**Background**
We are two students entering a robot contest. The contest needs a small robot that drives itself to a dispenser, catches foam balls and shoots them at a goal. It runs indoors on a flat, smooth floor for one contest season. We need one robot and will build it ourselves.

**Goals**
- Start at the press of a button, then run with no operator.
- Drive at 1 m/s or more on fresh cells.
- Catch ten balls (20 g in all) and hold them until the robot is in position.
- Then throw them one at a time, at about 4 m/s and 45 degrees upward.
- Run for one hour on its own 12 V supply.

**Constraints**
- Balls: foam, 23 mm across when new, 22 mm when worn, 2 g each.
- Dispenser: its underside is 178 mm over the floor, and the robot must pass beneath it.
- Start box: 305 mm wide, 356 mm long and 356 mm high, leads included.
- Mass: 2.5 kg at most, with cells.
- One switch must cut the power to everything that moves.
- Quantity: one, with no later series.
- Cost: parts and materials under 300 dollars, cells included. There is no money for tooling.
- It must come apart with hand tools on a table at the contest, at least as far as wheels, cells and wiring.

# The design

**What the floor and the dispenser ask**

I start with the drive. At the 2.5 kg limit, ramping up at 2.5 m/s² takes 2.5 × 2.5 = 6.3 N at the tyres. A low-cost driver bridge gives 1.2 A steadily, at which a 12 V, 50:1 gearmotor gives 0.23 N m. On a 144 mm wheel that is 0.23 / 0.072 = 3.2 N, or 6.4 N for the pair. That just covers the robot's own mass. Spinning up the motors' rotors takes short pulses above 1.2 A, so 2.5 m/s² is an upper limit. The same motor at 30:1 gives three fifths of that, 3.8 N, and fails.

Speed sets the wheel. The motor turns at 200 rpm free on 12 V. Eight AA cells have about 1.6 ohm, so at a running current of 1.2 A they deliver 10.1 V, and the motor turns at about 168 rpm. A 100 mm wheel would then make 0.88 m/s. The 144 mm scooter wheel makes 1.27 m/s before drag, and still passes under the dispenser.

Two driven wheels and a swivel castor are enough. Four driven wheels would need two more motors and would scrub in every turn. The wheels hang straight on the gearbox shafts. Each carries about 9 N, 17 mm beyond the bush, which puts 9 × 17 / 21 = 7 MPa into a 6 mm shaft, so I add no outer bearing.

**One level deck that takes glue**

The deck is plywood, 139.7 × 311.2 × 5 mm. With the whole 21 N halfway between axle and castor, the bending moment is 21 × 197 / 4 = 1,030 N mm. Across the mortises about 109 mm of width is left, so the stress is 2.3 MPa. Aluminium 2 mm thick would weigh about 235 g against roughly 140 g, and would not take glued tenons. For one robot, and with this budget, routed plywood and laser-cut card need only a drawing. Routing asks for reliefs in inside corners, and I give the mortises 0.2 mm of play.

The deck's top is 52 mm over the floor. The bracket holds the motor's axis 22 mm over its foot, and the shaft lies 7 mm below that axis. To reach the wheel's 72 mm I need 5 mm more, so both brackets stand on one 5 mm acrylic brace across the deck.

**Catching under 178 mm**

The tray is card, 88 × 123 mm, with 79 × 117 mm inside its walls. Five balls fit along it and three across, so ten lie in one layer. Its floor falls 5.5 degrees toward the outlet's side and 3.5 degrees toward the tail, so balls run out by their weight. That tilt lifts the opposite corner, so I cut the two walls there to 17 mm, and the rim peaks at 176.8 mm. Two card posts and the plywood side wall carry the tray at three places.

A servo swings a card flap in front of the 30 mm outlet. Ten balls on the slope push with about 0.02 N at a lever of at most 57 mm, which is 0.001 N m. The standard servo, rated at 0.5 N m, is far stronger than that. I take it for its height: its horn reaches the tray on a pedestal of twelve card pads, 36 mm high, where a micro servo would need a taller stack.

**One flywheel against a wall**

A spring catapult needs re-cocking for each ball. Two opposed flywheels throw straighter, but need a second motor, hub and tyre. One 25 mm rubber tyre at 13,000 rpm has a rim speed of 17 m/s. A ball rolling between it and a fixed wall can reach half of that, 8.5 m/s, which leaves room for slip above the 4 m/s I need. Tyre and hub store about 0.6 J and a ball takes ½ × 0.002 × 4² = 0.016 J, so the speed hardly drops between shots. The cost aim settles it: one flywheel.

The wall is four 5 mm plywood layers, glued. The gap from its face to the tyre is 19.5 mm, so a new ball is squeezed 3.5 mm and a worn one 2.5 mm. I don't want to set that gap by eye with wet glue. A 22 mm plywood guide block lies between the wall and the motor's can, and fixes it.

From the outlet the balls drop onto a ramp in a notch of the wall, roll back through it and fall into a chute on its inner face. The chute's floor leads them to the tyre, then curves up on a 35 mm radius to 45 degrees. Ramp and chute are 25 mm plywood, 2 mm wider than a ball. A card fence closes the chute's open side. The aluminium hub is turned in one chucking, because tyre and bore must run true together.

**Current, and a controller that must not reset**

Eight AA cells in two holders feed wheels, servo and flywheel through a 2.5 A resettable fuse and one rocker switch under the deck's edge. With both wheels stalled the cells give 4 A and lose 4 × 1.6 = 6.4 V. On the remaining 5.6 V the controller could reset, so it has its own USB pack. The driver shield's header has no Vin pin, so the pack can't feed the motors backwards. The servo gets 6 V from a step-down module.

The flywheel motor runs straight off the cells with no driver, so it turns whenever the main switch is on. A barrel plug in its lead stops it alone. The USB lead passes through an 18 mm hole in the deck. The motor leads loop over the deck and end in sockets, and jumpers run from there to the shield's screw terminals.

**Putting it together**

Castor, brace, motors and controller are screwed on first, while the deck is bare. Then I glue in the wall and posts, and push the chute onto two dowels. The shooter is built on the table and goes onto a third dowel. Fence, USB pack, side wall, pedestal, ramp and servo follow, then the tray. The wheels go on next, with three screws each, so they come off again at the contest. The wiring comes last. The front cells lift out from above and the rear ones from below.

**Check against the brief**

- Start by button, then no operator: the button is wired to the controller; the run itself is to be tested. The robot drives on timed runs. The motors' encoders are not read, so distances drift as the cells run down. Their supply and signal wires end at the lead sockets; they must be led on to the controller, and the signals read, before the contest.
- 1 m/s: 1.27 m/s by calculation, before drag; to be tested.
- Ten balls caught and held: they fit in one layer behind the gate; whether any bounce out as they drop in is to be tested. A full tray can arch over the outlet after a ball or two, so the robot jogs 10 mm back and forth to free it. A few balls may bounce out; the tray then needs a soft lining, at most 1 mm thick, as the balls in a full tray already reach about 177 mm.
- Balls thrown singly, at 4 m/s and 45 degrees: to be tested. Soft balls may leave nearer 3 m/s, which would be a miss, so trial shots must settle the guide block's thickness, and with it the squeeze, before the shooter's parts are glued. One-sided spin turns the shot to the right of the tail, by an estimated 35 to 60 degrees, so I must aim by trial.
- One hour at 12 V: not shown, and to be tested; it needs 1.2 Ah from the AA cells, and alkaline ones commonly give only about 1 Ah at 1.2 A, at a falling voltage. I still have to choose cells with more capacity at that current, or bring the current down.
- Under the dispenser: 176.8 mm by calculation, with only 1.2 mm to spare, so the tray must be glued at its right height; to be measured on the finished robot.
- Start box: width (227 mm at most, with the gate swung out) and height met, length missed. Deck and boards take 351 mm, but the jumper housings reach 359 mm and their loop about 374 mm. The controller's USB plug also stands out in front. Rerouting the loop alone isn't enough; the controller and its plugs must sit further back before entry, but only 2 mm are free between its board and the brace. I still have to work out a new place for it, or a board as short as the shield, which saves 33 mm, and new runs for the leads. The model doesn't have this yet.
- 2.5 kg: 2.15 kg by estimate; to be weighed.
- One switch: met. The controller stays on, and the flywheel coasts to a stop, as it has no brake.
- Hand tools: met for wheels, cells and wiring. With soldered joints alone, the leads of the cell holders and converter would miss this, so six of them part at bullet plugs under the deck, rated 10 A against the 4 A of a stall. Two plugs on red leads lie side by side, and swapped they would put 12 V on the servo, so I number both halves of every plug. The converter's two leads to the shield's supply terminal are clamped there. The short lead from the rear cells to the fuse stays soldered: both are glued to the deck, and the line parts beyond the fuse. The flywheel motor's lead is soldered too, but parts at its barrel plug. The glued parts stay together.
- 300 dollars: not costed, so still open; I must price the whole parts list before I order. Plywood and card, one flywheel and one shared set of cells serve it.

Two risks remain when the robot pushes against a wall. The wheels can then give 0.9 N m together, while the weight holds the tail down with about 2.15 × 9.81 × 0.034 = 0.7 N m, so the tail can lift if the robot pushes tail first. The ramped start asks only 0.4 N m. A stalled motor also draws 2 A through a 1.2 A bridge, which then relies on its thermal cut-out. The servo's converter needs 7 V, so the gate sags too. So I set the timed runs on fresh cells, which carry the robot furthest, and let each run end short of the walls.

design.py (build123d, millimetres) builds the pieces and their assembly, and ends with product, the parts list, where each made piece names the folder of its shop programs. Its other words: bodies: what moves as one, the first standing still; joins: how the copies of a body hold; joints: a tree, each at 0 in the pose drawn; flexible: thin and springy; couples: gears, screws, belts and cables; rolls: how it runs on the floor; cables: drawn only; order: each copy with the way it comes from, and how far; show: about six seconds of the product at work; along: threaded on before the wire is fixed; yearly: how many are made in a year; spec: the ratings, loads, sizes and flows of such a product; drives: what moves each axis; tools: tool points with their payload. Part 1 of 3:

FILE: design.py
"""A two-wheeled contest robot that catches foam balls in a tray and shoots them with one flywheel."""

import math

from build123d import *


# x runs along the axle toward the servo, y toward the tail; the origin is on the floor under the axle's middle.

# ---- stock
PLY = 5  # as the sheet measures: the mortises follow it
ACRYLIC = 5
CARD = 3
ROUTER_R = 2  # inside corners of routed plywood
TENON_L, TENON_PLAY, LEAD_IN, RELIEF_R = 4.5, 0.2, 0.5, 1.6  # glued tenons, and the cutter's reliefs in their mortises
M3_CLEAR, M4_CLEAR = 3.4, 4.5
M3_WASHER, M4_WASHER = 0.5, 0.8
PITCH = 2.54  # of all pin headers and sockets

# ---- deck, brace and motor brackets
DECK_W, DECK_L, DECK_FRONT, DECK_TOP = 139.7, 311.2, -96, 52
DECK_UNDER = DECK_TOP - PLY
LEAD_HOLE_D, LEAD_HOLE_AT = 18, (-54, 82)  # passes the USB lead with its plug
SPARE_CASTOR_Y = 210  # a second pair of holes for the castor
BRACE_L, BRACE_HOLE, BRACE_SCREW_Y, BRACE_SPARE = 50.8, 3.6, 18, (33, -21)
BRACE_TOP = DECK_TOP + ACRYLIC
BRACKET_T, BRACKET_R = 2, 2
BRACKET_L, BRACKET_W = 52, 39
FOOT_FIRST, FOOT_PITCH, FOOT_COUNT, FOOT_Y = 3.7, 6.35, 7, 14.5  # the row of holes, from the foot's free end
FOOT_USED = (0, 5)
FACE_ANGLES = (0, 60, 120, 180)  # the four upper screws of the gearbox's six

# ---- gear motor, 37 mm, 50:1: face at z = 0, shaft toward +z
FACE_X = 71.5
GEARBOX_D, GEARBOX_L, GEARBOX_WALL, GEARBOX_FRONT, GEARBOX_BASE = 36.8, 24, 0.8, 4, 3
FACE_CIRCLE, FACE_THREAD = 31, 3  # six M3, 3 deep
COVER_ANGLES, COVER_SCREW_D = (90, 210, 330), 2
SHAFT_OFFSET, SHAFT_D, SHAFT_L, FLAT_L, OVER_FLAT = 7, 6, 22, 12, 5.4
BOSS_D, BOSS_H, BUSH_D, JOURNAL_D = 12, 6.5, 8, 3
CAN_D, CAN_L, CAN_WALL, CAN_END = 34.5, 30.8, 1.2, 1.5
CAP_D, CAP_L, CAP_WALL = 34, 15.2, 1
ROTOR_D, ROTOR_L, ROTOR_SHAFT, ROTOR_SLOTS, COMMUTATOR_D = 23, 16, 3, 5, 7
ENCODER_D, ENCODER_T, ENCODER_GAP, DISC_D, DISC_T = 31, 1.6, 2, 16, 3
RUN = 0.05  # running clearance inside the bought units
GEAR_PIN_D, GEAR_HUB_D = 1.5, 2.8
GEAR_SHIFT, BACKLASH, PRESSURE_ANGLE = 0.4, 0.05, 20
# pinion teeth, wheel teeth, module, underside and width of each stage
DRIVE_STAGES = [(10, 25, 0.4, -20.5, 3), (10, 30, 0.4, -17, 3), (15, 25, 0.5, -13.5, 3.5), (10, 40, 0.5, -9.5, 5)]
FIRST_PIN_ANGLE, THIRD_PIN_ANGLE = 140, 35  # seen from the motor's and the output's axis

# ---- wheel adapter and scooter wheel
ADAPTER_D, ADAPTER_L, STEP_D, STEP_L, ADAPTER_EDGE = 21.95, 12, 18, 5.5, 0.3
CLAMP_R, SET_SCREW_IN, SET_SCREW_L = 6.2, 3.25, 6
CLAMP_ANGLES = (30, 150, 270)
WASHER_D, WASHER_T, WASHER_BORE, WASHER_HOLE = 21.9, 3, 6.35, 3.2
WHEEL_D, WHEEL_W, WHEEL_X = 144, 29, 95.3
AXLE_Z = WHEEL_D / 2
MOTOR_Z = AXLE_Z + SHAFT_OFFSET
SEAT_D, SEAT_DEPTH, HUB_D, HUB_BORE = 22, 7, 28, 18.5  # seats for 608 bearings
RIM_IN, RIM_OUT, RIM_W, RIM_LIP = 50, 56.5, 28, 1.5
TREAD = [(14.4, RIM_OUT), (13.2, 60), (9.8, 65.5), (5.5, 70)]  # half width and radius, from the rim to the crown
SPOKES, SPOKE_RIB, SPOKE_WEB = 5, 1.8, 3
SPOKE_ROWS = [(12, -3.5, 9.5), (32, -4.5, 10.5), (52, 0.5, 14)]  # along a spoke: radius, sweep and width
DISH = [(HUB_D / 2, 14), (21, 9.5), (32, 5), (42, 7.5), (RIM_IN + RIM_LIP, 13)]  # radius and half depth of the spokes
WINDOW_R, CHANNEL_SPAN = (3.5, 6), (0.17, 0.82)  # a window's corners at hub and rim; the part of a spoke that its channels take
SPOKE_PHASE = [Rot(0, 0, 49), Rot(180, 0, 0) * Rot(0, 0, 22)]

# ---- tail castor
CASTOR_Y, CASTOR_PITCH = 185, 32
CASTOR_PLATE, CASTOR_T = (42, 24), 1.2
CASTOR_D, CASTOR_W, CASTOR_TRAIL, CASTOR_AXLE = 32, 13, 12, 4
CROWN_D, RACE_D, RACE_H, KINGPIN_D = 23, 21, 3.5, 6

# ---- laminated wall, side wall and shooter
WALL_X, WALL_FRONT, WALL_L = 18, 27.5, 152.4
WALL_BACK = WALL_FRONT + WALL_L
OUTER_H, MIDDLE_H, INNER_H = (96, 49), (84, 47), (96, 49)  # each layer's height at its front and back
INNER_FLAT, OUTER_CORNER, OUTER_EDGE = 12, 4, 3
SLOPE = math.degrees(math.atan((INNER_H[0] - INNER_H[1]) / (WALL_L - INNER_FLAT)))
WALL_TENON, SIDE_TENON = (92, 130), (112, 146)  # from and to along the deck
SIDE_FRONT, SIDE_PEAK, SIDE_TAIL_H = 72, (147, 154), 18
PLATE_Y, PLATE_LIFT = 150, 6  # the plate stands clear over the wall, with its tip free
PLATE_OUTLINE = [(28, 6), (28, 11.5), (-37, 18), (-37, 2), (-44, 0), (-44, -8)]
PLATE_CORNER, PLATE_TIP, PLATE_EDGE = 5, 2.5, 2
TAB_AT, TAB_FROM, TAB_DEPTH, TAB_LEG = 2, -40, 24, 10
TAB_NOSE, TAB_THROAT = (-12, -1), -24  # the corner of its upper leg, and the end of the gap between its legs
TAB_TENON = (-32, -20)  # it goes into a mortise in the plate
BALL_D, BALL_SQUEEZE = 23, 3.5  # a worn ball of 22 is still squeezed 2.5
FLYWHEEL_D, FLYWHEEL_W, TYRE_BORE, FLY_EDGE, GLUE_PLAY = 25, 8, 18, 0.3, 0.04
FLY_COLLAR_D, FLY_COLLAR_L, FLY_SCREW_Z, FLY_SCREW_L = 20, 5, 3, 8
SHOOTER_D, SHOOTER_FLATS, SHOOTER_L, SHOOTER_CAP, SHOOTER_BOSS, SHOOTER_SHAFT = 20, 15, 25, 5, (6, 1.6), (2, 9.5)  # a 130 can
SHOOTER_DROP, FLYWHEEL_GAP, SHAFT_PLAY = 2, 2.1, 0.01
NIP_DEPTH = SHOOTER_DROP + SHOOTER_L + FLYWHEEL_GAP + FLY_COLLAR_L + FLYWHEEL_W / 2
SHOOTER_X = BALL_SQUEEZE - BALL_D - FLYWHEEL_D / 2

# ---- the balls' way: from the tray's outlet down a ramp through the wall, into a chute on its inner face, and under the motor to the flywheel
# from the shooter plate's origin, v runs down the wall's slope and w square to it
BLOCK_T = 25  # the plywood of ramp and chute, a little more than a ball
NOTCH_Y, NOTCH_FLOOR, NOTCH_MOUTH = 129.5, 46, 10  # the ramp's seat in the wall, and the bevel of the outer layer before it
NOTCH_EASE = 2  # the notch begins this much sooner in the inner and middle layers, where the shooter plate overhangs it
OUTLET_REACH, OUTLET_TOE, OUTLET_FALL = 33, 3, 17  # the ramp's length, its low end's height and its slope
OUTLET_LIP, OUTLET_LIP_T, OUTLET_R, OUTLET_HEEL = 19.5, 3, 5, 12  # the lip at its high end, which stops a fast ball
CHUTE_FRONT, CHUTE_WALL, CHUTE_H, HEEL_R = 100, 5, 48, 13
THROW_BEND, THROW_R, THROW_ANGLE = 5, 35, 45  # where the chute's floor starts to curve up, and to what angle
FENCE_H, FENCE_EDGE, FENCE_STEP = 54, (-19.5, -13.5), -27  # its edge clears the flywheel, and over that the motor
CHUTE_DOWELS, WALL_DOWEL_L = [(107, 8), (173, 7)], 25  # y and height over the deck; they stop on the outer layer
GUIDE_TAIL, GUIDE_NOSE, GUIDE_DOWEL = -8, (-13, -21), (-2.5, -19)
GUIDE_T = -SHOOTER_X - SHOOTER_D / 2

# ---- card tray
TRAY_W, TRAY_L, TRAY_AT = 88, 123, (17.5, 32.5, 148.5)  # five balls fit in a row, with room to spare
TRAY_FALL_BACK, TRAY_FALL_SIDE = 3.5, 5.5  # toward the outlet, degrees
FRONT_H, LONG_H, BACK_H, SHORT_H, DOUBLER_H, PATCH_H = 20, 20, 16, 21, 18, 21
CORNER_H = 17  # of the front and the long side, where they meet: the rim is highest there, and passes under a dispenser 178 over the floor
OUTLET, PATCH_W = 30, 39
POST_X, POST_W, POST_Y = -69.5, 22, 33
SIDE_POST_Y, SIDE_POST_W = 36, 20
POST_TENON, POST_TIP, NOTCH_PLAY = 12, 2, 0.3  # each post has a tenon in the deck and one in the tray's floor

# ---- gate servo, standard size: underside at z = 0, long end toward +y
SERVO_AT, SERVO_TURN = (51, 91), -8
PAD_AT, PAD_W, PAD_L, PADS, TOP_PAD_L, TOP_PADS = (40, 84), 27, 54, 10, 46, 2
DOWELS, DOWEL_D, DOWEL_L, DOWEL_PLAY = [(13.5, 8), (13.5, 30)], 4, 40, 0.1  # through the pads and the deck
SERVO_Z = DECK_TOP + (PADS + TOP_PADS) * CARD
SERVO_W, SERVO_L, SERVO_WALL, SERVO_CORNER = 20, 40, 1.4, 1.2
SERVO_SEAMS, SERVO_TOP, COLLAR_TOP, COLLAR_D = (7.5, 26.5), 38.5, 42.5, (17, 13)
EAR_Z, EAR_T, EAR_L, EAR_W, EAR_HOLES, EAR_HOLE_D = 28, 2.5, 54.5, 18.5, (10, 49.5), 4.4
FACET = (4, 4.3)  # the bevel of the gear cover's long end, across and down
SPLINE_D, SPLINE_TEETH, SPLINE_TOP = 5.9, 25, 47
SERVO_STAGES = [(10, 50, 0.3, 26.8, 1.5), (12, 48, 0.3, 28.8, 1.9), (12, 48, 0.3, 31.1, 2.1), (12, 38, 0.4, 33.7, 3.4)]
SERVO_AXES = [(0, 19), (0, 10), (0, 19), (0, 10), (0, 0)]  # motor, three clusters, output
SERVO_MOTOR, SERVO_POT, SERVO_BEARING, SERVO_STEM = (16.5, 19), (10, 5), (10, 3), 4
SERVO_SCREW_D, SERVO_SCREW_IN, SERVO_SCREW_L = 1.6, 2.2, 30
HORN_TOP, HORN_T, HORN_HUB, HORN_PLATE, HORN_REACH, HORN_ARM_W = 51, 2, 9, 13, 32, 8
ARM_Z = SERVO_Z + HORN_TOP - HORN_T
ARM_ROOT, ARM_REACH, ARM_Y, ARM_HEEL = 7, 54, (-7, 15), (31, 24)
LEG_X, LEG_Y, FLAP_H = (28, 50), (3, 40), 27
GATE_SHUT, GATE_OPEN, GATE_RANGE = 65, -20, [-95, 70]
JOG, JOG_SECONDS, JOG_PAUSE, JOGS = 10, 0.13, 0.6, 2  # balls roll out by their weight; a full tray arches over its outlet, and short jogs free it

# ---- cells and USB pack
CELL_D, CELL_L, BAY_D, CELL_PITCH = 14.5, 50.3, 14.65, 15  # AA, IEC 60086
HOLDER_W, HOLDER_L, HOLDER_H, HOLDER_WALL, HOLDER_LIP, CONTACT_T, STUD_H = 62, 58, 15, 1.2, 3, 0.4, 0.6
COIL_D, COIL_WIRE, COIL_PRESS = 7, 0.7, 0.3
EYELET_D, EYELET_HEAD, LINK_T = 2, (3.6, 0.5), 0.2
FRONT_HOLDER = (-35, -66)
REAR_HOLDER = (0, 124)  # under the deck, so far aft that it holds the tail down
PACK, PACK_AT, PACK_R, PACK_EDGE = (60, 72, 32), (-15, 63), 4, 1.5
PACK_PORT_Y = 50  # on its far side
FUSE_D, FUSE_T, FUSE_LEG, FUSE_PITCH, FUSE_AT = 12, 3, (0.8, 6), 5, (-25, 64)  # under the deck
CONVERTER, CONVERTER_AT, CONVERTER_COIL, CONVERTER_PADS = (17, 22, 1.2), (0, -62), (7, 7, 3), (9, 19)  # under the deck
USB_A, USB_PLUG = (12, 4.5, 9), (18, 9, 8)  # the type A tongue, and its angled grip

# ---- main switch, an in-line rocker under the deck's far edge: z = 0 on its face
SWITCH_AT, SWITCH_BODY, SWITCH_CORNER, SWITCH_THROW = (-66, 130), (40, 16, 14), 4, 10
ROCKER, ROCKER_PIVOT, ROCKER_PIN, ROCKER_PLAY = (14, 9, 5), -2, 2, 1

# ---- adhesive
FILLER, FILLER_T = [(21, 34), (30, 30), (37, 38), (37, 72), (33, 81), (27, 77), (21, 80)], 0.8  # x and height, on the wall's front end
FOOT_BEAD_Y, FOOT_BEAD = (139, 175), (9, 3)
SERVO_PAD_AT, SERVO_PAD, SERVO_PAD_R = (72, 94), (36, 21, 1.5), 4  # its front lower corner, and its free end's thickness

# ---- controller, in the Arduino Mega 2560 pattern: x from the USB end, y from the power sockets' edge
MEGA_AT, MEGA_TURN, SPACER_H, SPACER_D, PCB_T = (53.5, -134), 80, 2, 6, 1.6
MEGA_L, BOARD_W, SHIELD_L, NOSE = 101.6, 53.3, 68.6, 2.5
LOW_ROW, HIGH_ROW = PITCH, 20 * PITCH
MEGA_SCREWS = [(66, 7.6), (66, 35.6)]
MEGA_RESTS = [(41, 9), (35, 44), (84, 9), (84, 44)]  # at the deck's front edge and under the far end
MEGA_HOLES = [(14, LOW_ROW), (15.2, HIGH_ROW), (90.2, HIGH_ROW), (96.5, LOW_ROW), *MEGA_SCREWS]
BOARD_HOLE, SOCKET_H, PIN, PIN_IN, PIN_OUT = 3.2, 8.5, 0.64, 6, 3
CONTACT_GRIP = 0.04  # a socket's contacts are this much tighter than its pin
# first pin and number of ways of each strip that the shield plugs into
STRIPS = {"power": ((11 * PITCH, LOW_ROW), 8), "analog": ((20 * PITCH, LOW_ROW), 6), "low": ((18 * PITCH, HIGH_ROW), 8), "high": ((18.8, HIGH_ROW), 10)}
FREE_SOCKETS = [(29 * PITCH, LOW_ROW), (27 * PITCH, HIGH_ROW)]
END_SOCKET = (37 * PITCH, 3 * PITCH)
USB_B, USB_B_AT = (16, 12, 10.8), (1.7, 38.1)
JACK, JACK_AT = (14, 9, 10.8), (5, 7.6)

# ---- motor shield
SHIELD_Z = PCB_T + SOCKET_H + PITCH
SHIELD_HOLES = [MEGA_HOLES[0], MEGA_HOLES[1], MEGA_SCREWS[1]]
TERMINAL_PITCH, TERMINAL_DEPTH, TERMINAL_H, TERMINAL_PIN, TERMINAL_HOLE, MOUTH, MOUTH_Z = 3.5, 7, 8.5, 0.9, 1.2, 2.6, 2.8
TERMINAL_THREAD, TERMINAL_SCREW_L, TERMINAL_HEAD = 2, 4.6, 1.4
# middle, turn and number of ways of each terminal block; unturned, its mouths face -y
TERMINALS = {"drive": ((3.8, 23.5), -90, 5), "spare": ((64.8, 17), 90, 5), "supply": ((20.8, 4.2), 0, 2)}
SERVO_PINS, JUMPER_PINS, PIN_HOLE = [(5.5, HIGH_ROW), (5.5, HIGH_ROW - PITCH)], (22, 11.5), 1
FIELD_AT, FIELD, FIELD_HOLE = (12.7, 31.8), (20, 6), 1  # the prototyping field
BUTTON, RESISTOR, LEG_D = (6, 3.5), (2.4, 6.3), 0.6
BRIDGES, PWM_CHIP, POLARITY_FET, SHIELD_RESET = [(13.5, 22.3), (55.5, 15.4)], (35, 22), (6, 9), (6.4, 36.5)
SHIELD_CAPACITORS, ADDRESS_AT, ADDRESS_LINKS = [(13.5, 15), (6, 43.3)], (27.9, 11), 5
CHIP_RESISTORS = [(19, 17), (24, 23), (13, 7), (47, 12), (47, 15.5), (50, 12)]  # besides one over each address link
SERVO_SUPPLY = (2, 48.5)  # the pad for a servo supply of its own
# column and line in the field: the start button's legs, its resistor's, and the leads to ground, 5 V and pin 36
BUTTON_LEGS, RESISTOR_LEGS, GROUND_HOLE, FEED_HOLE, START_HOLE = [(13, 1), (16, 1), (13, 3), (16, 3)], [(5, 4), (9, 4)], (4, 4), (14, 5), (11, 1)
FIELD_LINKS = [(FEED_HOLE, BUTTON_LEGS[2]), (BUTTON_LEGS[0], START_HOLE), (START_HOLE, RESISTOR_LEGS[1]), (RESISTOR_LEGS[0], GROUND_HOLE)]  # soldered under the shield
POWER_PINS = {"5 V": 4, "ground": 5}  # counted from 0 along the Arduino R3 power strip, whose last way is Vin
PLUG_L = 13  # of the jumpers' and leads' housings

MIN_Z = (Align.CENTER, Align.CENTER, Align.MIN)
MAX_Z = (Align.CENTER, Align.CENTER, Align.MAX)


def polar(radius, angle, about=(0, 0)):
    return (about[0] + radius * math.cos(math.radians(angle)), about[1] + radius * math.sin(math.radians(angle)))


def bearing(a, b):
    return math.degrees(math.atan2(b[1] - a[1], b[0] - a[0]))


def rod(d, z0, z1, at=(0, 0), mode=Mode.ADD):
    """A cylinder on the piece in hand."""
    with Locations((*at, z0)):
        Cylinder(d / 2, z1 - z0, align=MIN_Z, mode=mode)


def bore(d, z0, z1, at=(0, 0)):
    rod(d, z0, z1, at, Mode.SUBTRACT)


def flat_piece(corners, thickness):
    with BuildPart() as piece:
        with BuildSketch():
            with BuildLine():
                Polyline(*corners, close=True)
            make_face()
        extrude(amount=thickness)
    return piece.part


def tenon(span, length, relief=ROUTER_R):
    """On the sketch in hand, from its edge y = 0; a routed one has the cutter's reliefs in its shoulders."""
    (start, end), neck = span, length - math.copysign(LEAD_IN, length)
    corners = [(start, 0), (start, neck), (start + LEAD_IN, length), (end - LEAD_IN, length), (end, neck), (end, 0)]
    Polygon(*(corners if length < 0 else corners[::-1]), align=None)
    if relief:
        with Locations((start - relief, 0), (end + relief, 0)):
            Circle(relief, mode=Mode.SUBTRACT)


def mortise(xs, ys):
    """The middle and the size of the mortise for a tenon between those limits."""
    return (sum(xs) / 2, sum(ys) / 2), (xs[1] - xs[0] + TENON_PLAY, ys[1] - ys[0] + TENON_PLAY)


def mortise_outline(at, size):
    """The cutter runs out of the long sides, so that the corners are free."""
    reach = [side - 2 * RELIEF_R * (side == max(size)) for side in size]
    with BuildSketch() as outline:
        with Locations(at):
            Rectangle(*size)
            with GridLocations(*reach, 2, 2):
                Circle(RELIEF_R)
    return outline.sketch


def card_strip(length, width):
    return flat_piece([(0, 0), (length, 0), (length, width), (0, width)], CARD)


# ---- places
UPRIGHT = Location(Plane.YZ)  # a sheet standing lengthwise, thick toward +x
ACROSS = Location(Plane.XZ)  # a sheet standing crosswise, thick toward -y
FLIP = Rot(180, 0, 0)
SIDES = [Rot(0, 0, 0), Rot(0, 0, 180)]
MOTORS = [side * Pos(FACE_X, 0, MOTOR_Z) * UPRIGHT for side in SIDES]
SHAFTS = [motor * Pos(0, -SHAFT_OFFSET) for motor in MOTORS]
HUBS = [side * Pos(WHEEL_X, 0, AXLE_Z) * UPRIGHT for side in SIDES]
SEAT_FLOOR = WHEEL_W / 2 - SEAT_DEPTH
ADAPTERS = [hub * Pos(0, 0, -SEAT_FLOOR - ADAPTER_L + STEP_L) for hub in HUBS]
FOOT_END = FACE_X + BRACKET_T - BRACKET_L
FOOT_SCREWS = [(side * (FOOT_END + FOOT_FIRST + k * FOOT_PITCH), y) for side in (1, -1) for k in FOOT_USED for y in (-FOOT_Y, FOOT_Y)]
BRACE_SCREWS = [(0, -BRACE_SCREW_Y), (0, BRACE_SCREW_Y)]
CASTOR = Pos(0, CASTOR_Y, DECK_UNDER)
CASTOR_SCREWS = [(side * CASTOR_PITCH / 2, CASTOR_Y) for side in (-1, 1)]
TRAY = Pos(TRAY_AT) * Rot(-TRAY_FALL_BACK, TRAY_FALL_SIDE, 0)
SERVO = Pos(*SERVO_AT, SERVO_Z) * Rot(0, 0, SERVO_TURN)
HORN = Pos(*SERVO_AT, SERVO_Z)
ARM = Pos(*SERVO_AT, ARM_Z)
MEGA = Pos(*MEGA_AT, DECK_TOP + SPACER_H) * Rot(0, 0, MEGA_TURN)
MEGA_TOP = MEGA * Pos(0, 0, PCB_T)
SHIELD = MEGA * Pos(0, 0, SHIELD_Z)
SHIELD_TOP = SHIELD * Pos(0, 0, PCB_T)
HOLDERS = [Pos(*FRONT_HOLDER, DECK_TOP), Pos(*REAR_HOLDER, DECK_UNDER) * Rot(0, 180, 0)]
SWITCH = Pos(*SWITCH_AT, DECK_UNDER - SWITCH_BODY[1] / 2) * UPRIGHT * Rot(0, 180, 0)
ROCKER_AT = SWITCH * Pos(0, 0, ROCKER_PIVOT) * Rot(0, -SWITCH_THROW, 0)
FUSE = Pos(*FUSE_AT, DECK_UNDER) * FLIP
STEP_DOWN = Pos(*CONVERTER_AT, DECK_UNDER) * Rot(0, 180, 0)
PACK_PORT = Pos(PACK_AT[0] - PACK[0] / 2, PACK_PORT_Y, DECK_TOP + PACK[2] / 2) * Rot(0, 0, -90)
CELL_Z = HOLDER_WALL + BAY_D / 2
BAYS = [Pos((k - 1.5) * CELL_PITCH, 0, CELL_Z) * Rot(90 if k % 2 else -90, 0, 0) for k in range(4)]  # +z toward the cell's plus
LINKS = [Pos(CELL_PITCH / 2) * bay * Pos(0, 0, HOLDER_L / 2) for bay in BAYS[:3]]  # from each cell's plus to the next one's minus
BAY_END = HOLDER_L / 2 - HOLDER_WALL
CELL_START = BAY_END - CONTACT_T - STUD_H - CELL_L


def spot(place, x=0, y=0, z=0):
    return tuple((place * Pos(x, y, z)).position)


def way(place, x=0, y=0, z=0):
    return tuple((place * Pos(x, y, z)).position - place.position)


def rail_height(y):
    """Height of the inner layer's sloping top over the deck."""
    return INNER_H[1] + (WALL_BACK - y) * math.tan(math.radians(SLOPE))


def tray_height(x, y):
    """Height of the tray's underside over the deck."""
    nx, ny, nz = way(TRAY, z=1)
    return TRAY_AT[2] - (nx * (x - TRAY_AT[0]) + ny * (y - TRAY_AT[1])) / nz - DECK_TOP


PLATE = Pos(WALL_X, PLATE_Y, DECK_TOP + rail_height(PLATE_Y)) * Rot(-SLOPE, 0, 0)
SHOOTER = PLATE * Pos(SHOOTER_X, TAB_AT - SHOOTER_FLATS / 2, -SHOOTER_DROP - SHOOTER_L) * FLIP
FLYWHEEL = SHOOTER * Pos(0, 0, FLYWHEEL_GAP)
MEGA_BOLTS = [spot(MEGA, *at)[:2] for at in MEGA_SCREWS]
PEDESTAL_DOWELS = [(PAD_AT[0] + x, PAD_AT[1] + y) for x, y in DOWELS]
DECK_HOLES = [*[(at, M3_CLEAR) for at in FOOT_SCREWS + BRACE_SCREWS + MEGA_BOLTS], *[((x, y), M4_CLEAR) for x, _ in CASTOR_SCREWS for y in (CASTOR_Y, SPARE_CASTOR_Y)],
              *[(at, DOWEL_D) for at in PEDESTAL_DOWELS], (LEAD_HOLE_AT, LEAD_HOLE_D)]
TRAY_POST_TENON, SIDE_POST_TENON = [(start + (width - POST_TENON) / 2, start + (width + POST_TENON) / 2) for start, width in ((POST_X, POST_W), (SIDE_POST_Y, SIDE_POST_W))]
POST_TENONS = [(TRAY_POST_TENON, (POST_Y, POST_Y + CARD)), ((WALL_X - CARD, WALL_X), SIDE_POST_TENON)]
DECK_MORTISES = [mortise(*limits) for limits in (((WALL_X, WALL_X + 4 * PLY), WALL_TENON), ((-DECK_W / 2, PLY - DECK_W / 2), SIDE_TENON), *POST_TENONS)]
PLATE_MORTISES = [mortise(TAB_TENON, (TAB_AT, TAB_AT + PLY))]


# ======== plywood
def deck_outline():
    with BuildSketch() as outline:
        with Locations((0, DECK_FRONT + DECK_L / 2)):
            Rectangle(DECK_W, DECK_L)
    return outline.sketch


def make_deck():
    with BuildPart() as deck:
        extrude(deck_outline(), amount=PLY)
        for at, d in DECK_HOLES:
            with Locations((*at, PLY)):
                Hole(d / 2)
        for at, size in DECK_MORTISES:
            extrude(mortise_outline(at, size), amount=PLY, mode=Mode.SUBTRACT)
    return deck.part


def over_deck(v, w):
    """The y and the height of a point given along the wall's slope, and square to it."""
    _, y, z = spot(PLATE, 0, v, w)
    return (y, z - DECK_TOP)


WALL_DOWELS = [*CHUTE_DOWELS, over_deck(*GUIDE_DOWEL)]
OUTER_TOP = [(WALL_BACK, OUTER_H[1]), (WALL_FRONT, OUTER_H[0])]


def layer_outline(*top, ease=0):
    """A layer of the wall under that top line; the four layers' tenons share one mortise, and their notches one ramp."""
    notch = BLOCK_T + TENON_PLAY + ease
    with BuildSketch() as outline:
        Polygon((WALL_FRONT, 0), (WALL_BACK, 0), *top, align=None)
        tenon(WALL_TENON, -TENON_L)
        with Locations((NOTCH_Y + (BLOCK_T - ease) / 2, NOTCH_FLOOR)):
            Rectangle(notch, INNER_H[0], align=(Align.CENTER, Align.MIN), mode=Mode.SUBTRACT)
            with GridLocations(notch, 0, 2, 1):  # the cutter's reliefs
                Circle(ROUTER_R, align=(Align.CENTER, Align.MIN), mode=Mode.SUBTRACT)
    return outline.sketch


def outer_outline():
    with BuildSketch() as outline:
        add(layer_outline(*OUTER_TOP))
        fillet(outline.vertices().sort_by(Axis.Y)[-1], OUTER_CORNER)
        chamfer(outline.vertices().sort_by_distance((NOTCH_Y, OUTER_H[0], 0))[0], NOTCH_MOUTH)
        mirror(about=Plane.YZ, mode=Mode.REPLACE)
    return outline.sketch


def make_outer_layer():
    """It lies inner face up, as it is routed; its top edge is rounded over on the groove's side."""
    back, front = [Vector(-y, height, PLY) for y, height in OUTER_TOP]
    along = (front - back).normalized()
    with BuildPart() as layer:
        extrude(outer_outline(), amount=PLY, dir=(0, 0, 1))
        with BuildSketch(Plane(back, x_dir=(0, 0, -1), z_dir=along)):
            Rectangle(2 * OUTER_EDGE, 2 * OUTER_EDGE)
            with Locations((OUTER_EDGE, -OUTER_EDGE)):
                Circle(OUTER_EDGE, mode=Mode.SUBTRACT)
        extrude(amount=2 * WALL_L, both=True, mode=Mode.SUBTRACT)
    return layer.part


def dowelled_layer(*top):
    with BuildPart() as layer:
        extrude(layer_outline(*top, ease=NOTCH_EASE), amount=PLY)
        with Locations(*[(*at, PLY) for at in WALL_DOWELS]):
            Hole(DOWEL_D / 2)
    return layer.part


def make_middle_layer():
    return dowelled_layer((WALL_BACK, MIDDLE_H[1]), (WALL_FRONT, MIDDLE_H[0]))


def make_inner_layer():
    return dowelled_layer((WALL_BACK, INNER_H[1]), (WALL_FRONT + INNER_FLAT, INNER_H[0]), (WALL_FRONT, INNER_H[0]))


def make_side_wall():
    tail = DECK_FRONT + DECK_L
    peak = [(y, tray_height(PLY - DECK_W / 2, y)) for y in SIDE_PEAK[::-1]]
    with BuildPart() as wall:
        with BuildSketch():
            Polygon((SIDE_FRONT, 0), (tail, 0), (tail, SIDE_TAIL_H), *peak, align=None)
            tenon(SIDE_TENON, -TENON_L)
        extrude(amount=PLY)
    return wall.part


def make_shooter_plate():
    """A strip that tapers to a round tip; its top edge is rounded over."""
    with BuildPart() as plate:
        with BuildSketch() as outline:
            Polygon(*PLATE_OUTLINE, align=None)
            fillet([v for v in outline.vertices() if v.X == PLATE_OUTLINE[2][0]], PLATE_CORNER)
            fillet(outline.vertices().group_by(Axis.X)[-1], PLATE_TIP)
        extrude(amount=PLY)
        fillet(plate.edges().group_by(Axis.Z)[-1], PLATE_EDGE)
        extrude(mortise_outline(*PLATE_MORTISES[0]), amount=PLY, mode=Mode.SUBTRACT)
    return plate.part


def make_motor_tab():
    """Carries the motor and, on its tenon, the shooter plate; its lower leg reaches the wall, behind the ball guide."""
    (nose, nose_w), leg = TAB_NOSE, TAB_LEG - TAB_DEPTH
    corners = [(TAB_FROM, PLATE_LIFT), (TAB_FROM, -TAB_DEPTH), (0, -TAB_DEPTH), (0, leg), (TAB_THROAT, leg), (TAB_THROAT, nose_w), TAB_NOSE, (nose, PLATE_LIFT)]
    with BuildPart() as tab:
        with BuildSketch() as outline:
            Polygon(*[(u, w - PLATE_LIFT) for u, w in corners], align=None)
            fillet([v for v in outline.vertices() if v.X == TAB_THROAT], ROUTER_R)
            tenon(TAB_TENON, TENON_L)
        extrude(amount=PLY)
    return tab.part


# ======== the balls' way
def make_outlet_ramp():
    """Lies in the wall's notch, under the tray's outlet: it catches the balls and rolls them back through the wall."""
    inside = OUTLET_REACH - OUTLET_LIP_T
    corner = (inside, OUTLET_TOE + inside * math.tan(math.radians(OUTLET_FALL)))
    with BuildPart() as ramp:
        with BuildSketch() as outline:
            Polygon((0, 0), (OUTLET_REACH, 0), (OUTLET_REACH, OUTLET_LIP), (inside, OUTLET_LIP), corner, (0, OUTLET_TOE), align=None)
            fillet(outline.vertices().sort_by_distance((*corner, 0))[0], OUTLET_R)
            fillet(outline.vertices().sort_by_distance((OUTLET_REACH, 0, 0))[0], OUTLET_HEEL)
        extrude(amount=BLOCK_T)
    return ramp.part


def make_ball_guide():
    """Leads the ball forward, past the motor, into the chute. It lies between the wall and the motor's can, and so sets the nip."""
    with BuildPart() as guide:
        with BuildSketch():
            Polygon((TAB_AT, GUIDE_TAIL), GUIDE_NOSE, (GUIDE_NOSE[0], -TAB_DEPTH), (TAB_AT, -TAB_DEPTH), align=None)
        extrude(amount=GUIDE_T)
        with Locations((*GUIDE_DOWEL, GUIDE_T)):
            Hole(DOWEL_D / 2)
    return guide.part


CHUTE_FLOOR = -NIP_DEPTH - BALL_D / 2


def make_ball_chute():
    """The ball drops onto the heel and rolls to the flywheel; the floor then curves up, and throws it at about 4 m/s and 45 degrees up. Its spin turns it to the right of the tail."""
    inner, bend, centre = CHUTE_FRONT + CHUTE_WALL, over_deck(THROW_BEND, CHUTE_FLOOR), over_deck(THROW_BEND, CHUTE_FLOOR + THROW_R)
    heel, lip = (inner, bend[1] + (bend[0] - inner) * math.tan(math.radians(SLOPE))), polar(THROW_R, THROW_ANGLE - 90, centre)
    with BuildPart() as chute:
        with BuildSketch() as outline:
            with BuildLine():
                Polyline(bend, heel, (inner, CHUTE_H), (CHUTE_FRONT, CHUTE_H), (CHUTE_FRONT, 0), (WALL_BACK, 0), (WALL_BACK, lip[1]), lip)
                ThreePointArc(lip, polar(THROW_R, -90, centre), bend)
            make_face()
            fillet(outline.vertices().sort_by_distance((*heel, 0))[0], HEEL_R)
        extrude(amount=BLOCK_T, dir=(0, 0, 1))
        with Locations(*[(*at, BLOCK_T) for at in CHUTE_DOWELS]):
            Hole(DOWEL_D / 2)
    return chute.part


def make_chute_fence():
    """Card on the chute's open side, up to the flywheel and the motor."""
    (low, high), slope = FENCE_EDGE, math.tan(math.radians(SLOPE))
    foot, step = over_deck(low, CHUTE_FLOOR), over_deck(high, FENCE_STEP)
    top = (step[0] + (FENCE_H - step[1]) * slope, FENCE_H)
    return flat_piece([(CHUTE_FRONT, 0), (foot[0], 0), foot, over_deck(low, FENCE_STEP), step, top, (CHUTE_FRONT + 2 * HEEL_R, FENCE_H), (CHUTE_FRONT, CHUTE_H)], CARD)


def make_tray_floor():
    """The posts' tenons stand in two notches in its edges, under the walls."""
    floor_at = (TRAY * Pos(-TRAY_W, 0)).inverse()
    with BuildPart() as floor:
        with BuildSketch():
            Rectangle(TRAY_W, TRAY_L, align=Align.MIN)
            for xs, ys in POST_TENONS:
                with Locations(spot(floor_at, sum(xs) / 2, sum(ys) / 2, DECK_TOP + tray_height(sum(xs) / 2, sum(ys) / 2))[:2]):
                    Rectangle(xs[1] - xs[0] + 2 * NOTCH_PLAY, ys[1] - ys[0] + 2 * NOTCH_PLAY, mode=Mode.SUBTRACT)
        extrude(amount=CARD)
    return floor.part


def corner_wall(length, height):
    """A wall that starts at the tray's highest corner."""
    return flat_piece([(0, 0), (length, 0), (length, height), (0, CORNER_H)], CARD)


def make_tray_front():
    return corner_wall(TRAY_W, FRONT_H)


def make_tray_long_side():
    return corner_wall(TRAY_L - CARD, LONG_H)


def make_tray_back():
    return card_strip(TRAY_W - CARD, BACK_H)


def make_tray_short_side():
    return card_strip(TRAY_L - OUTLET - 2 * CARD, SHORT_H)


def make_side_doubler():
    return card_strip(TRAY_L - OUTLET - 2 * CARD, DOUBLER_H)


def make_back_patch():
    return card_strip(PATCH_W, PATCH_H)


def card_post(start, width, span, height):
    """A strip with a tenon at each end; height gives its top at each place across it."""
    end = start + width
    with BuildPart() as post:
        with BuildSketch():
            tip = [(span[1], height(span[1])), (span[1], height(span[1]) + POST_TIP), (span[0], height(span[0]) + POST_TIP), (span[0], height(span[0]))]
            Polygon((start, 0), (end, 0), (end, height(end)), *tip, (start, height(start)), align=None)
            tenon(span, -TENON_L, relief=0)
        extrude(amount=CARD)
    return post.part


def make_tray_post():
    return card_post(POST_X, POST_W, TRAY_POST_TENON, lambda x: tray_height(x, POST_Y + CARD))


def make_side_post():
    return card_post(SIDE_POST_Y, SIDE_POST_W, SIDE_POST_TENON, lambda y: tray_height(WALL_X, y))


def card_pad(length):
    with BuildPart() as pad:
        Box(PAD_W, length, CARD, align=Align.MIN)
        with Locations(*[(*at, CARD) for at in DOWELS]):
            Hole(DOWEL_D / 2)
    return pad.part


def make_pedestal_pad():
    return card_pad(PAD_L)


def make_top_pad():
    return card_pad(TOP_PAD_L)


def make_dowel(length):
    with BuildPart() as dowel:
        rod(DOWEL_D - DOWEL_PLAY, 0, length)
        chamfer(dowel.edges().filter_by(GeomType.CIRCLE), LEAD_IN)
    return dowel.part


def make_gate_arm():
    (y0, y1), (heel_x, heel_y) = ARM_Y, ARM_HEEL
    return flat_piece([(ARM_ROOT, y0), (ARM_REACH, y0), (LEG_X[1], heel_y), (heel_x, heel_y), (heel_x, y1), (ARM_ROOT, y1)], CARD)


def make_gate_leg():
    return card_strip(LEG_X[1] - LEG_X[0], LEG_Y[1] - LEG_Y[0])


def make_gate_flap():
    return card_strip(LEG_X[1] - LEG_X[0], FLAP_H)


def make_end_filler():
    return flat_piece(FILLER, FILLER_T)


def make_foot_bead():
    with BuildPart() as bead:
        with BuildSketch(Plane.XZ):
            Polygon((0, 0), (FOOT_BEAD[0], 0), (FOOT_BEAD[0], FILLER_T / 2), (FOOT_BEAD[1], FILLER_T), (0, FOOT_BEAD[1]), align=None)
        extrude(amount=FOOT_BEAD_Y[0] - FOOT_BEAD_Y[1])
    return bead.part


def make_servo_pad():
    """A flat white adhesive pad between wall and servo. The servo stands a little askew, and presses it to a wedge."""
    length, height, thin = SERVO_PAD
    side = Pos(-WALL_X - 4 * PLY, -SERVO_PAD_AT[0], 0) * SERVO * Pos(-SERVO_W / 2)
    with BuildPart() as pad:
        with BuildSketch(Plane.YZ) as outline:
            RectangleRounded(length, height, SERVO_PAD_R, align=Align.MIN)
        extrude(amount=SERVO_W / 2)
        split(bisect_by=Plane(spot(side), z_dir=way(side, x=1)), keep=Keep.BOTTOM)
        extrude(outline.sketch, amount=thin)
    return pad.part


# ======== drive mountings: the brace is made; brackets, adapters and clamp washers are bought
def make_brace():
    with BuildPart() as brace:
        Box(DECK_W, BRACE_L, ACRYLIC, align=MIN_Z)
        with Locations(*[(*at, ACRYLIC) for at in FOOT_SCREWS + BRACE_SCREWS], *[(side * BRACE_SPARE[0], BRACE_SPARE[1], ACRYLIC) for side in (-1, 1)]):
            Hole(BRACE_HOLE / 2)
    return brace.part


BRACKET_AXIS = MOTOR_Z - BRACE_TOP
BRACKET_BORE = BOSS_D + 0.5
FOOT_HOLES = [(FOOT_FIRST + k * FOOT_PITCH, y) for y in (-FOOT_Y, FOOT_Y) for k in range(FOOT_COUNT)]
FACE_HOLES = [polar(FACE_CIRCLE / 2, a) for a in FACE_ANGLES]


def make_motor_bracket():
    """The foot starts at x = 0; the upright mates with the face of a 37D gearbox."""
    inside = BRACKET_L - BRACKET_T
    with BuildPart() as bracket:
        with BuildSketch(Plane.XZ) as section:
            Polygon((0, 0), (BRACKET_L, 0), (BRACKET_L, BRACKET_AXIS), (inside, BRACKET_AXIS), (inside, BRACKET_T), (0, BRACKET_T), align=None)
            fillet(section.vertices().sort_by_distance((inside, BRACKET_T, 0))[0], BRACKET_R)
            fillet(section.vertices().sort_by_distance((BRACKET_L, 0, 0))[0], BRACKET_R + BRACKET_T)
        extrude(amount=BRACKET_W / 2, both=True)
        face = Plane.YZ.offset(inside).shift_origin((inside, 0, BRACKET_AXIS))
        with BuildSketch(face):
            Circle(BRACKET_W / 2)
            split(bisect_by=Plane.XZ, keep=Keep.BOTTOM)
        extrude(amount=BRACKET_T)
        with BuildSketch(face):
            with Locations(*FACE_HOLES):
                Circle(M3_CLEAR / 2)
            with Locations((0, -SHAFT_OFFSET)):
                Circle(BRACKET_BORE / 2)
        extrude(amount=BRACKET_T, mode=Mode.SUBTRACT)
        with Locations(*[(*at, BRACKET_T) for at in FOOT_HOLES]):
            Hole(M3_CLEAR / 2, BRACKET_T)
    return bracket.part


CLAMP_HOLES = [polar(CLAMP_R, a) for a in CLAMP_ANGLES]
SET_SCREW_Z = (SET_SCREW_IN, ADAPTER_L - SET_SCREW_IN)


def make_wheel_adapter():
    """Its large end sits in a 608 bearing seat; two set screws bear on the shaft's flat."""
    with BuildPart() as adapter:
        Cylinder(ADAPTER_D / 2, ADAPTER_L - STEP_L, align=MIN_Z)
        Cylinder(STEP_D / 2, ADAPTER_L, align=MIN_Z)
        Hole(SHAFT_D / 2)
        rims = adapter.edges().filter_by(GeomType.CIRCLE)
        chamfer([e for e in rims if e.radius != STEP_D / 2 or e.center().Z > STEP_L + 2], ADAPTER_EDGE)
        with Locations(*CLAMP_HOLES):
            Hole(3 / 2)  # M3
        with BuildSketch(Plane.XZ):
            with Locations(*[(0, z) for z in SET_SCREW_Z]):
                Circle(4 / 2)  # M4
        extrude(amount=-ADAPTER_D, mode=Mode.SUBTRACT)
    return adapter.part


def make_clamp_washer():
    with BuildPart() as washer:
        Cylinder(WASHER_D / 2, WASHER_T, align=MIN_Z)
        Hole(WASHER_BORE / 2)
        with Locations(*CLAMP_HOLES):
            Hole(WASHER_HOLE / 2)
    return washer.part


# ======== scooter wheel, bought
def spoke_edge(side, inset=0):
    return [(r, sweep + side * (width / 2 - inset)) for r, sweep, width in SPOKE_ROWS]


def spoke_window():
    """The opening between two spokes; its round corners let them flare into hub and rim."""
    with BuildSketch() as window:
        with BuildLine():
            near = ThreePointArc(*spoke_edge(1))
            far = ThreePointArc(*[Vector(at).rotate(Axis.Z, 360 / SPOKES) for at in spoke_edge(-1)])
            Polyline(near @ 1, polar(WHEEL_D, 180 / SPOKES), far @ 1)
            Line(far @ 0, near @ 0)
        make_face()
        Circle(RIM_IN, mode=Mode.INTERSECT)
        Circle(HUB_D / 2 + SPOKE_RIB, mode=Mode.SUBTRACT)
        fillet([v for v in window.vertices() if math.hypot(v.X, v.Y) > HUB_D], WINDOW_R[1])
        fillet([v for v in window.vertices() if math.hypot(v.X, v.Y) < HUB_D], WINDOW_R[0])
    return window.sketch


def spoke_channel():
    """Round-ended, in each face of a spoke: it leaves two ribs."""
    flanks = [Edge.make_three_point_arc(*spoke_edge(side, SPOKE_RIB)).trim(*CHANNEL_SPAN) for side in (1, -1)]
    with BuildSketch() as channel:
        with BuildLine():
            add(flanks)
            for end, sense in ((0, -1), (1, 1)):
                TangentArc(flanks[0] @ end, flanks[1] @ end, tangent=(flanks[0] % end) * sense)
        make_face()
    return channel.sketch


def make_wheel_core():
    half, window, channel = RIM_W / 2, spoke_window(), spoke_channel()
    with BuildPart() as core:
        with BuildSketch(Plane.XZ):  # both faces are dished
            with BuildLine():
                dish = Spline(*DISH)
                Polyline((0, 0), (0, WHEEL_W / 2), (HUB_D / 2 - LEAD_IN, WHEEL_W / 2), dish @ 0)
                Polyline(dish @ 1, (RIM_IN + RIM_LIP + LEAD_IN, half), (RIM_OUT, half), (RIM_OUT, 0), (0, 0))
            make_face()
            mirror(about=Plane.XZ)
        revolve(axis=Axis.Z)
        for turn in [Rot(0, 0, 360 * k / SPOKES) for k in range(SPOKES)]:
            extrude(turn * window, amount=WHEEL_W, both=True, mode=Mode.SUBTRACT)
            for s in (1, -1):
                extrude(Pos(0, 0, s * SPOKE_WEB / 2) * turn * channel, amount=half, dir=(0, 0, s), mode=Mode.SUBTRACT)
        Hole(HUB_BORE / 2)
        bore(SEAT_D, SEAT_FLOOR, WHEEL_W)
        bore(SEAT_D, -WHEEL_W, -SEAT_FLOOR)
    return core.part


def make_tyre():
    side = [(r, half) for half, r in TREAD]
    with BuildPart() as tyre:
        with BuildSketch(Plane.XZ):
            with BuildLine():
                tread = Spline(*side, (WHEEL_D / 2, 0), *[(r, -half) for r, half in side[::-1]])
                Line(tread @ 1, tread @ 0)
            make_face()
        revolve(axis=Axis.Z)
    return tyre.part


# ======== spur gears of the bought gearboxes
def gear_outline(teeth, module, shift, toward):
    """Involute teeth, one of them pointing at the angle toward."""
    pitch, alpha = teeth * module / 2, math.radians(PRESSURE_ANGLE)
    base, tip, root = pitch * math.cos(alpha), pitch + (1 + shift) * module, pitch - (1.25 - shift) * module
    involute = lambda r: math.tan(a := math.acos(min(base / r, 1))) - a
    half = lambda r: math.degrees((module * (math.pi / 2 + 2 * shift * math.tan(alpha)) - BACKLASH) / (2 * pitch) + involute(pitch) - involute(r))
    with BuildSketch() as gear:
        with BuildLine():
            for k in range(teeth):
                middle = toward + 360 * k / teeth
                rise, fall = [[polar(r, middle + side * half(r)) for r in (root, (root + tip) / 2, tip)] for side in (-1, 1)]
                ThreePointArc(*rise)
                Line(rise[2], fall[2])
                ThreePointArc(*fall)
                Line(fall[0], polar(root, middle + 360 / teeth - half(root)))
        make_face()
    return gear.sketch


def pinion(stages, axes, k):
    teeth, _, module, z, _ = stages[k]
    return Pos(0, 0, z) * gear_outline(teeth, module, GEAR_SHIFT, bearing(axes[k], axes[k + 1]))


def gear_wheel(stages, axes, k):
    _, teeth, module, z, _ = stages[k]
    return Pos(0, 0, z) * gear_outline(teeth, module, -GEAR_SHIFT, bearing(axes[k + 1], axes[k]) + 180 / teeth)


def cluster(stages, axes, k, hub_from, hub_to):
    """The wheel of stage k and the pinion of the next, on one hub."""
    with BuildPart() as gears:
        extrude(gear_wheel(stages, axes, k), amount=stages[k][4], dir=(0, 0, 1))
        extrude(pinion(stages, axes, k + 1), amount=stages[k + 1][4], dir=(0, 0, 1))
        rod(GEAR_HUB_D, hub_from, hub_to)
        Hole((GEAR_PIN_D + RUN) / 2, 2 * SERVO_L)
    return gears.part


def drive_axes():
    """Motor, three clusters and output, each at its stage's centre distance from the one before."""
    a = [(small + large) * module / 2 for small, large, module, _, _ in DRIVE_STAGES]
    output = (0, -SHAFT_OFFSET)
    first, third = polar(a[0], FIRST_PIN_ANGLE), polar(a[3], THIRD_PIN_ANGLE, output)
    span = math.dist(first, third)
    turn = math.degrees(math.acos((a[1] ** 2 + span**2 - a[2] ** 2) / (2 * a[1] * span)))
    return [(0, 0), first, polar(a[1], bearing(first, third) + turn, first), third, output]


# ======== gear motor, bought
DRIVE_AXES = drive_axes()
GEAR_ROOM = (GEARBOX_BASE - GEARBOX_L, -GEARBOX_FRONT)
CAN_BACK = -GEARBOX_L - CAN_L
ENCODER_Z = CAN_BACK - ENCODER_GAP - ENCODER_T
DISC_Z = ENCODER_Z - 1 - DISC_T
ROTOR_Z = -GEARBOX_L - CAN_END - 3 - ROTOR_L
LEAD_SLOT = (10, 4)  # where the six wires leave the encoder's cap


def make_gearbox_housing():
    with BuildPart() as housing:
        rod(GEARBOX_D, -GEARBOX_L, 0)
        rod(BOSS_D, 0, BOSS_H, DRIVE_AXES[4])
        chamfer([e for e in housing.edges().filter_by(GeomType.CIRCLE) if e.radius > BOSS_D or e.center().Z > 1], 0.4)
        bore(GEARBOX_D - 2 * GEARBOX_WALL, -GEARBOX_L, -GEARBOX_FRONT)
        bore(BUSH_D, -GEARBOX_FRONT, BOSS_H, DRIVE_AXES[4])
        for angle in range(0, 360, 60):
            bore(3, -FACE_THREAD, 0, polar(FACE_CIRCLE / 2, angle))  # M3
        for angle in COVER_ANGLES:
            bore(COVER_SCREW_D, -GEARBOX_FRONT, 0, polar(FACE_CIRCLE / 2, angle))
            bore(2 * COVER_SCREW_D, -1.5, 0, polar(FACE_CIRCLE / 2, angle))
        for at in DRIVE_AXES[1:4]:
            bore(GEAR_PIN_D, -GEARBOX_FRONT, 2 - GEARBOX_FRONT, at)
    return housing.part

def make_gearbox_base():
    with BuildPart() as base:
        rod(GEARBOX_D - 2 * GEARBOX_WALL, -GEARBOX_L, GEAR_ROOM[0])
        for at in DRIVE_AXES[1:4]:
            rod(GEAR_PIN_D, GEAR_ROOM[0], 2 - GEARBOX_FRONT, at)
        for angle in COVER_ANGLES:  # spacers, which take the cover screws
            rod(COVER_SCREW_D + 1, *GEAR_ROOM, polar(FACE_CIRCLE / 2, angle))
            bore(COVER_SCREW_D, -3 * GEARBOX_FRONT, 0, polar(FACE_CIRCLE / 2, angle))
        bore(BUSH_D, -GEARBOX_L, GEAR_ROOM[0])
        bore(JOURNAL_D + RUN, -GEARBOX_L, GEAR_ROOM[0], DRIVE_AXES[4])
    return base.part


def make_cover_screw():
    with BuildPart() as screw:
        rod(2 * COVER_SCREW_D - 0.2, -1.5, -0.2)
        rod(COVER_SCREW_D, -2.5 * GEARBOX_FRONT, -1.5)
        for turn in (0, 90):
            Box(2.2, 0.5, 2, rotation=(0, 0, turn), mode=Mode.SUBTRACT)
    return screw.part


def make_output_bush():
    with BuildPart() as bush:
        rod(BUSH_D, -GEARBOX_FRONT - 0.4, BOSS_H)
        Hole((SHAFT_D + 0.03) / 2)
    return bush.part


def make_output_shaft():
    low, width = DRIVE_STAGES[3][3:]
    with BuildPart() as shaft:
        rod(SHAFT_D - 0.02, low, SHAFT_L)
        chamfer(shaft.edges().sort_by(Axis.Z)[-1], 0.4)
        extrude(gear_wheel(DRIVE_STAGES, DRIVE_AXES, 3), amount=width, dir=(0, 0, 1))
        rod(JOURNAL_D + 1, GEAR_ROOM[0] + RUN, low)
        rod(JOURNAL_D, 0.5 - GEARBOX_L, low)
        with Locations((0, OVER_FLAT, SHAFT_L)):
            Box(SHAFT_D, SHAFT_D, FLAT_L, align=MAX_Z, mode=Mode.SUBTRACT)
    return shaft.part


def make_drive_cluster(k):
    return cluster(DRIVE_STAGES, DRIVE_AXES, k, GEAR_ROOM[0] + RUN, GEAR_ROOM[1] - RUN)


def make_motor_can():
    with BuildPart() as can:
        rod(CAN_D, CAN_BACK, -GEARBOX_L)
        fillet(can.edges().sort_by(Axis.Z)[-1], 0.8)
        rod(BUSH_D, -GEARBOX_L, GEAR_ROOM[0] - 0.5)
        bore(CAN_D - 2 * CAN_WALL, CAN_BACK, -GEARBOX_L - CAN_END)
        bore(ROTOR_SHAFT + RUN, CAN_BACK, 0)
        with Locations((0, 0, CAN_BACK)):
            with PolarLocations(CAN_D / 2, 4, 20):  # where the can is crimped on its end plate
                Box(CAN_WALL, 3, 4, mode=Mode.SUBTRACT)
    return can.part


def make_brush_plate():
    with BuildPart() as plate:
        rod(CAN_D - 2 * CAN_WALL, CAN_BACK, CAN_BACK + CAN_END)
        with Locations((0, 0, CAN_BACK + CAN_END)):
            with PolarLocations(COMMUTATOR_D / 2 + 4.1, 2):  # brushes
                Box(8, 3, 5, align=MIN_Z)
        with Locations((0, 0, CAN_BACK)):
            with PolarLocations(12, 2):  # terminals, on which the encoder's board stands
                Box(0.6, 3, ENCODER_GAP, align=MAX_Z)
        bore(ROTOR_SHAFT + RUN, CAN_BACK, 0)
    return plate.part


def make_field_magnet():
    with BuildPart() as magnet:
        with BuildSketch(Plane.XZ):
            with Locations((ROTOR_D / 2 + 0.5, ROTOR_Z - 1)):
                Rectangle((CAN_D - ROTOR_D) / 2 - CAN_WALL - 0.5, ROTOR_L + 2, align=Align.MIN)
        revolve(axis=Axis.Z, revolution_arc=140)
    return magnet.part


def make_motor_rotor():
    low, width = DRIVE_STAGES[0][3:]
    with BuildPart() as rotor:
        with BuildSketch(Plane.XY.offset(ROTOR_Z)):
            Circle(ROTOR_D / 2)
            with PolarLocations(ROTOR_D / 2, ROTOR_SLOTS):
                Rectangle(6, 2, mode=Mode.SUBTRACT)
        extrude(amount=ROTOR_L)
        rod(ROTOR_D - 7, ROTOR_Z - 2, ROTOR_Z + ROTOR_L + 2)  # the winding's ends
        rod(COMMUTATOR_D, CAN_BACK + CAN_END + RUN, -GEARBOX_L - CAN_END - RUN)
        rod(ROTOR_SHAFT, DISC_Z, low)
        extrude(pinion(DRIVE_STAGES, DRIVE_AXES, 0), amount=width, dir=(0, 0, 1))
    return rotor.part


def make_encoder_disc():
    with BuildPart() as disc:
        rod(DISC_D, DISC_Z, DISC_Z + DISC_T)
        bore(ROTOR_SHAFT, DISC_Z, 0)
    return disc.part


def make_encoder_board():
    with BuildPart() as board:
        rod(ENCODER_D, ENCODER_Z, ENCODER_Z + ENCODER_T)
        bore(2 * ROTOR_SHAFT, ENCODER_Z, 0)
        with Locations((0, 0, ENCODER_Z)):
            with PolarLocations(DISC_D / 2 + 1.5, 2, 45, 180):  # Hall sensors
                Box(1.5, 4, 4.5, align=MAX_Z)
    return board.part


def make_encoder_cap():
    with BuildPart() as cap:
        rod(CAP_D, CAN_BACK - CAP_L, CAN_BACK)
        fillet(cap.edges().sort_by(Axis.Z)[0], 1)
        bore(CAP_D - 2 * CAP_WALL, CAN_BACK - CAP_L + CAP_WALL, CAN_BACK)
        with Locations((0, 0, ENCODER_Z)):
            with PolarLocations(CAP_D / 2, 2):  # the lead may leave at either side
                Box(LEAD_SLOT[1], LEAD_SLOT[1], LEAD_SLOT[0], align=MAX_Z, mode=Mode.SUBTRACT)
    return cap.part


# ======== tail castor, bought: its plate's top at z = 0
CASTOR_AXIS = (0, CASTOR_TRAIL, CASTOR_D / 2 - DECK_UNDER)
CROWN_TOP = -CASTOR_T - RACE_H


def make_castor_plate():
    with BuildPart() as plate:
        with BuildSketch():
            SlotOverall(*CASTOR_PLATE)
            with GridLocations(CASTOR_PITCH, 0, 2, 1):
                Circle(M4_CLEAR / 2, mode=Mode.SUBTRACT)
        extrude(amount=-CASTOR_T)
        rod(RACE_D, CROWN_TOP + RUN, -CASTOR_T)
        rod(KINGPIN_D, CROWN_TOP - 3, CROWN_TOP + RUN)
        rod(2 * KINGPIN_D, CROWN_TOP - 4.5, CROWN_TOP - 3)
    return plate.part


def make_castor_fork():
    _, trail, axle = CASTOR_AXIS
    inner, under = CASTOR_W / 2 + 0.2, CROWN_TOP - 3 + RUN
    with BuildPart() as fork:
        rod(CROWN_D, under, CROWN_TOP)
        for start in (inner, -inner - CASTOR_T):
            with BuildSketch(Plane.YZ.offset(start)):
                Polygon((-9, under), (trail - 4.5, axle - 2), (trail + 5, axle), (9, under), align=None)
                with Locations((trail, axle)):
                    Circle(5)
            extrude(amount=CASTOR_T, dir=(1, 0, 0))
        with Locations(CASTOR_AXIS):
            Cylinder(CASTOR_AXLE / 2, 2 * (inner + CASTOR_T + 1), rotation=(0, 90, 0))
        bore(KINGPIN_D + 0.1, under, 0)
    return fork.part


def make_castor_wheel():
    with BuildPart() as wheel:
        Cylinder(CASTOR_D / 2, CASTOR_W)
        fillet(wheel.edges().filter_by(GeomType.CIRCLE), 3)
        Hole((CASTOR_AXLE + 0.1) / 2)
    return wheel.part


# ======== shooter motor, bought, and its flywheel
def shooter_section():
    with BuildSketch() as section:
        Circle(SHOOTER_D / 2)
        Rectangle(SHOOTER_D, SHOOTER_FLATS, mode=Mode.INTERSECT)
    return section.sketch


def make_shooter_motor():
    with BuildPart() as motor:
        extrude(shooter_section(), amount=-SHOOTER_L)
        chamfer(motor.edges().group_by(Axis.Z)[-1], 0.6)
        rod(SHOOTER_BOSS[0], 0, SHOOTER_BOSS[1])
        rod(SHOOTER_BOSS[0], -SHOOTER_L - SHOOTER_DROP, -SHOOTER_L)
        with Locations(*[(x, SHOOTER_FLATS / 2 - 0.5, -SHOOTER_L) for x in (-4, 4)]):  # solder tags
            Box(2, 0.4, 3.5, align=MAX_Z)
        bore(SHOOTER_SHAFT[0] + RUN, SHOOTER_CAP - SHOOTER_L, SHOOTER_BOSS[1])
    return motor.part


def make_shooter_shaft():
    with BuildPart() as shaft:
        rod(SHOOTER_SHAFT[0] - SHAFT_PLAY, SHOOTER_CAP - SHOOTER_L + RUN, SHOOTER_SHAFT[1])
    return shaft.part


def make_flywheel_hub():
    """Two set screws, opposite for balance, grip the motor's shaft; the tyre is glued on, up to the collar."""
    with BuildPart() as hub:
        Cylinder(FLY_COLLAR_D / 2, FLY_COLLAR_L, align=MIN_Z)
        Cylinder((TYRE_BORE - GLUE_PLAY) / 2, FLY_COLLAR_L + FLYWHEEL_W, align=MIN_Z)
        Hole(SHOOTER_SHAFT[0] / 2)
        rims = hub.edges().filter_by(GeomType.CIRCLE).group_by(Axis.Z)
        chamfer(rims[0] + rims[-1], FLY_EDGE)
        with BuildSketch(Plane.XZ):
            with Locations((0, FLY_SCREW_Z)):
                Circle(3 / 2)  # M3
        extrude(amount=FLY_COLLAR_D, both=True, mode=Mode.SUBTRACT)
    return hub.part


def make_flywheel_tyre():
    with BuildPart() as tyre:
        Cylinder(FLYWHEEL_D / 2, FLYWHEEL_W, align=MIN_Z)
        fillet(tyre.edges().filter_by(GeomType.CIRCLE), 1)
        Hole(TYRE_BORE / 2)
    return tyre.part


# ======== gate servo, bought
SERVO_MIDDLE = (SERVO_L - SERVO_W) / 2
SERVO_SCREWS = [(i * (SERVO_W / 2 - SERVO_SCREW_IN), SERVO_MIDDLE + k * (SERVO_L / 2 - SERVO_SCREW_IN)) for i in (-1, 1) for k in (-1, 1)]
SERVO_DECK = SERVO_SEAMS[1] - SERVO_WALL
SERVO_BOARD_Z = SERVO_DECK - SERVO_MOTOR[1] - 1
SERVO_LEAD_Z = 3.5
BEARING_Z = SERVO_TOP


def servo_outline(z):
    with BuildSketch(Plane.XY.offset(z)) as outline:
        with Locations((0, SERVO_MIDDLE)):
            RectangleRounded(SERVO_W, SERVO_L, SERVO_CORNER)
    return outline.sketch
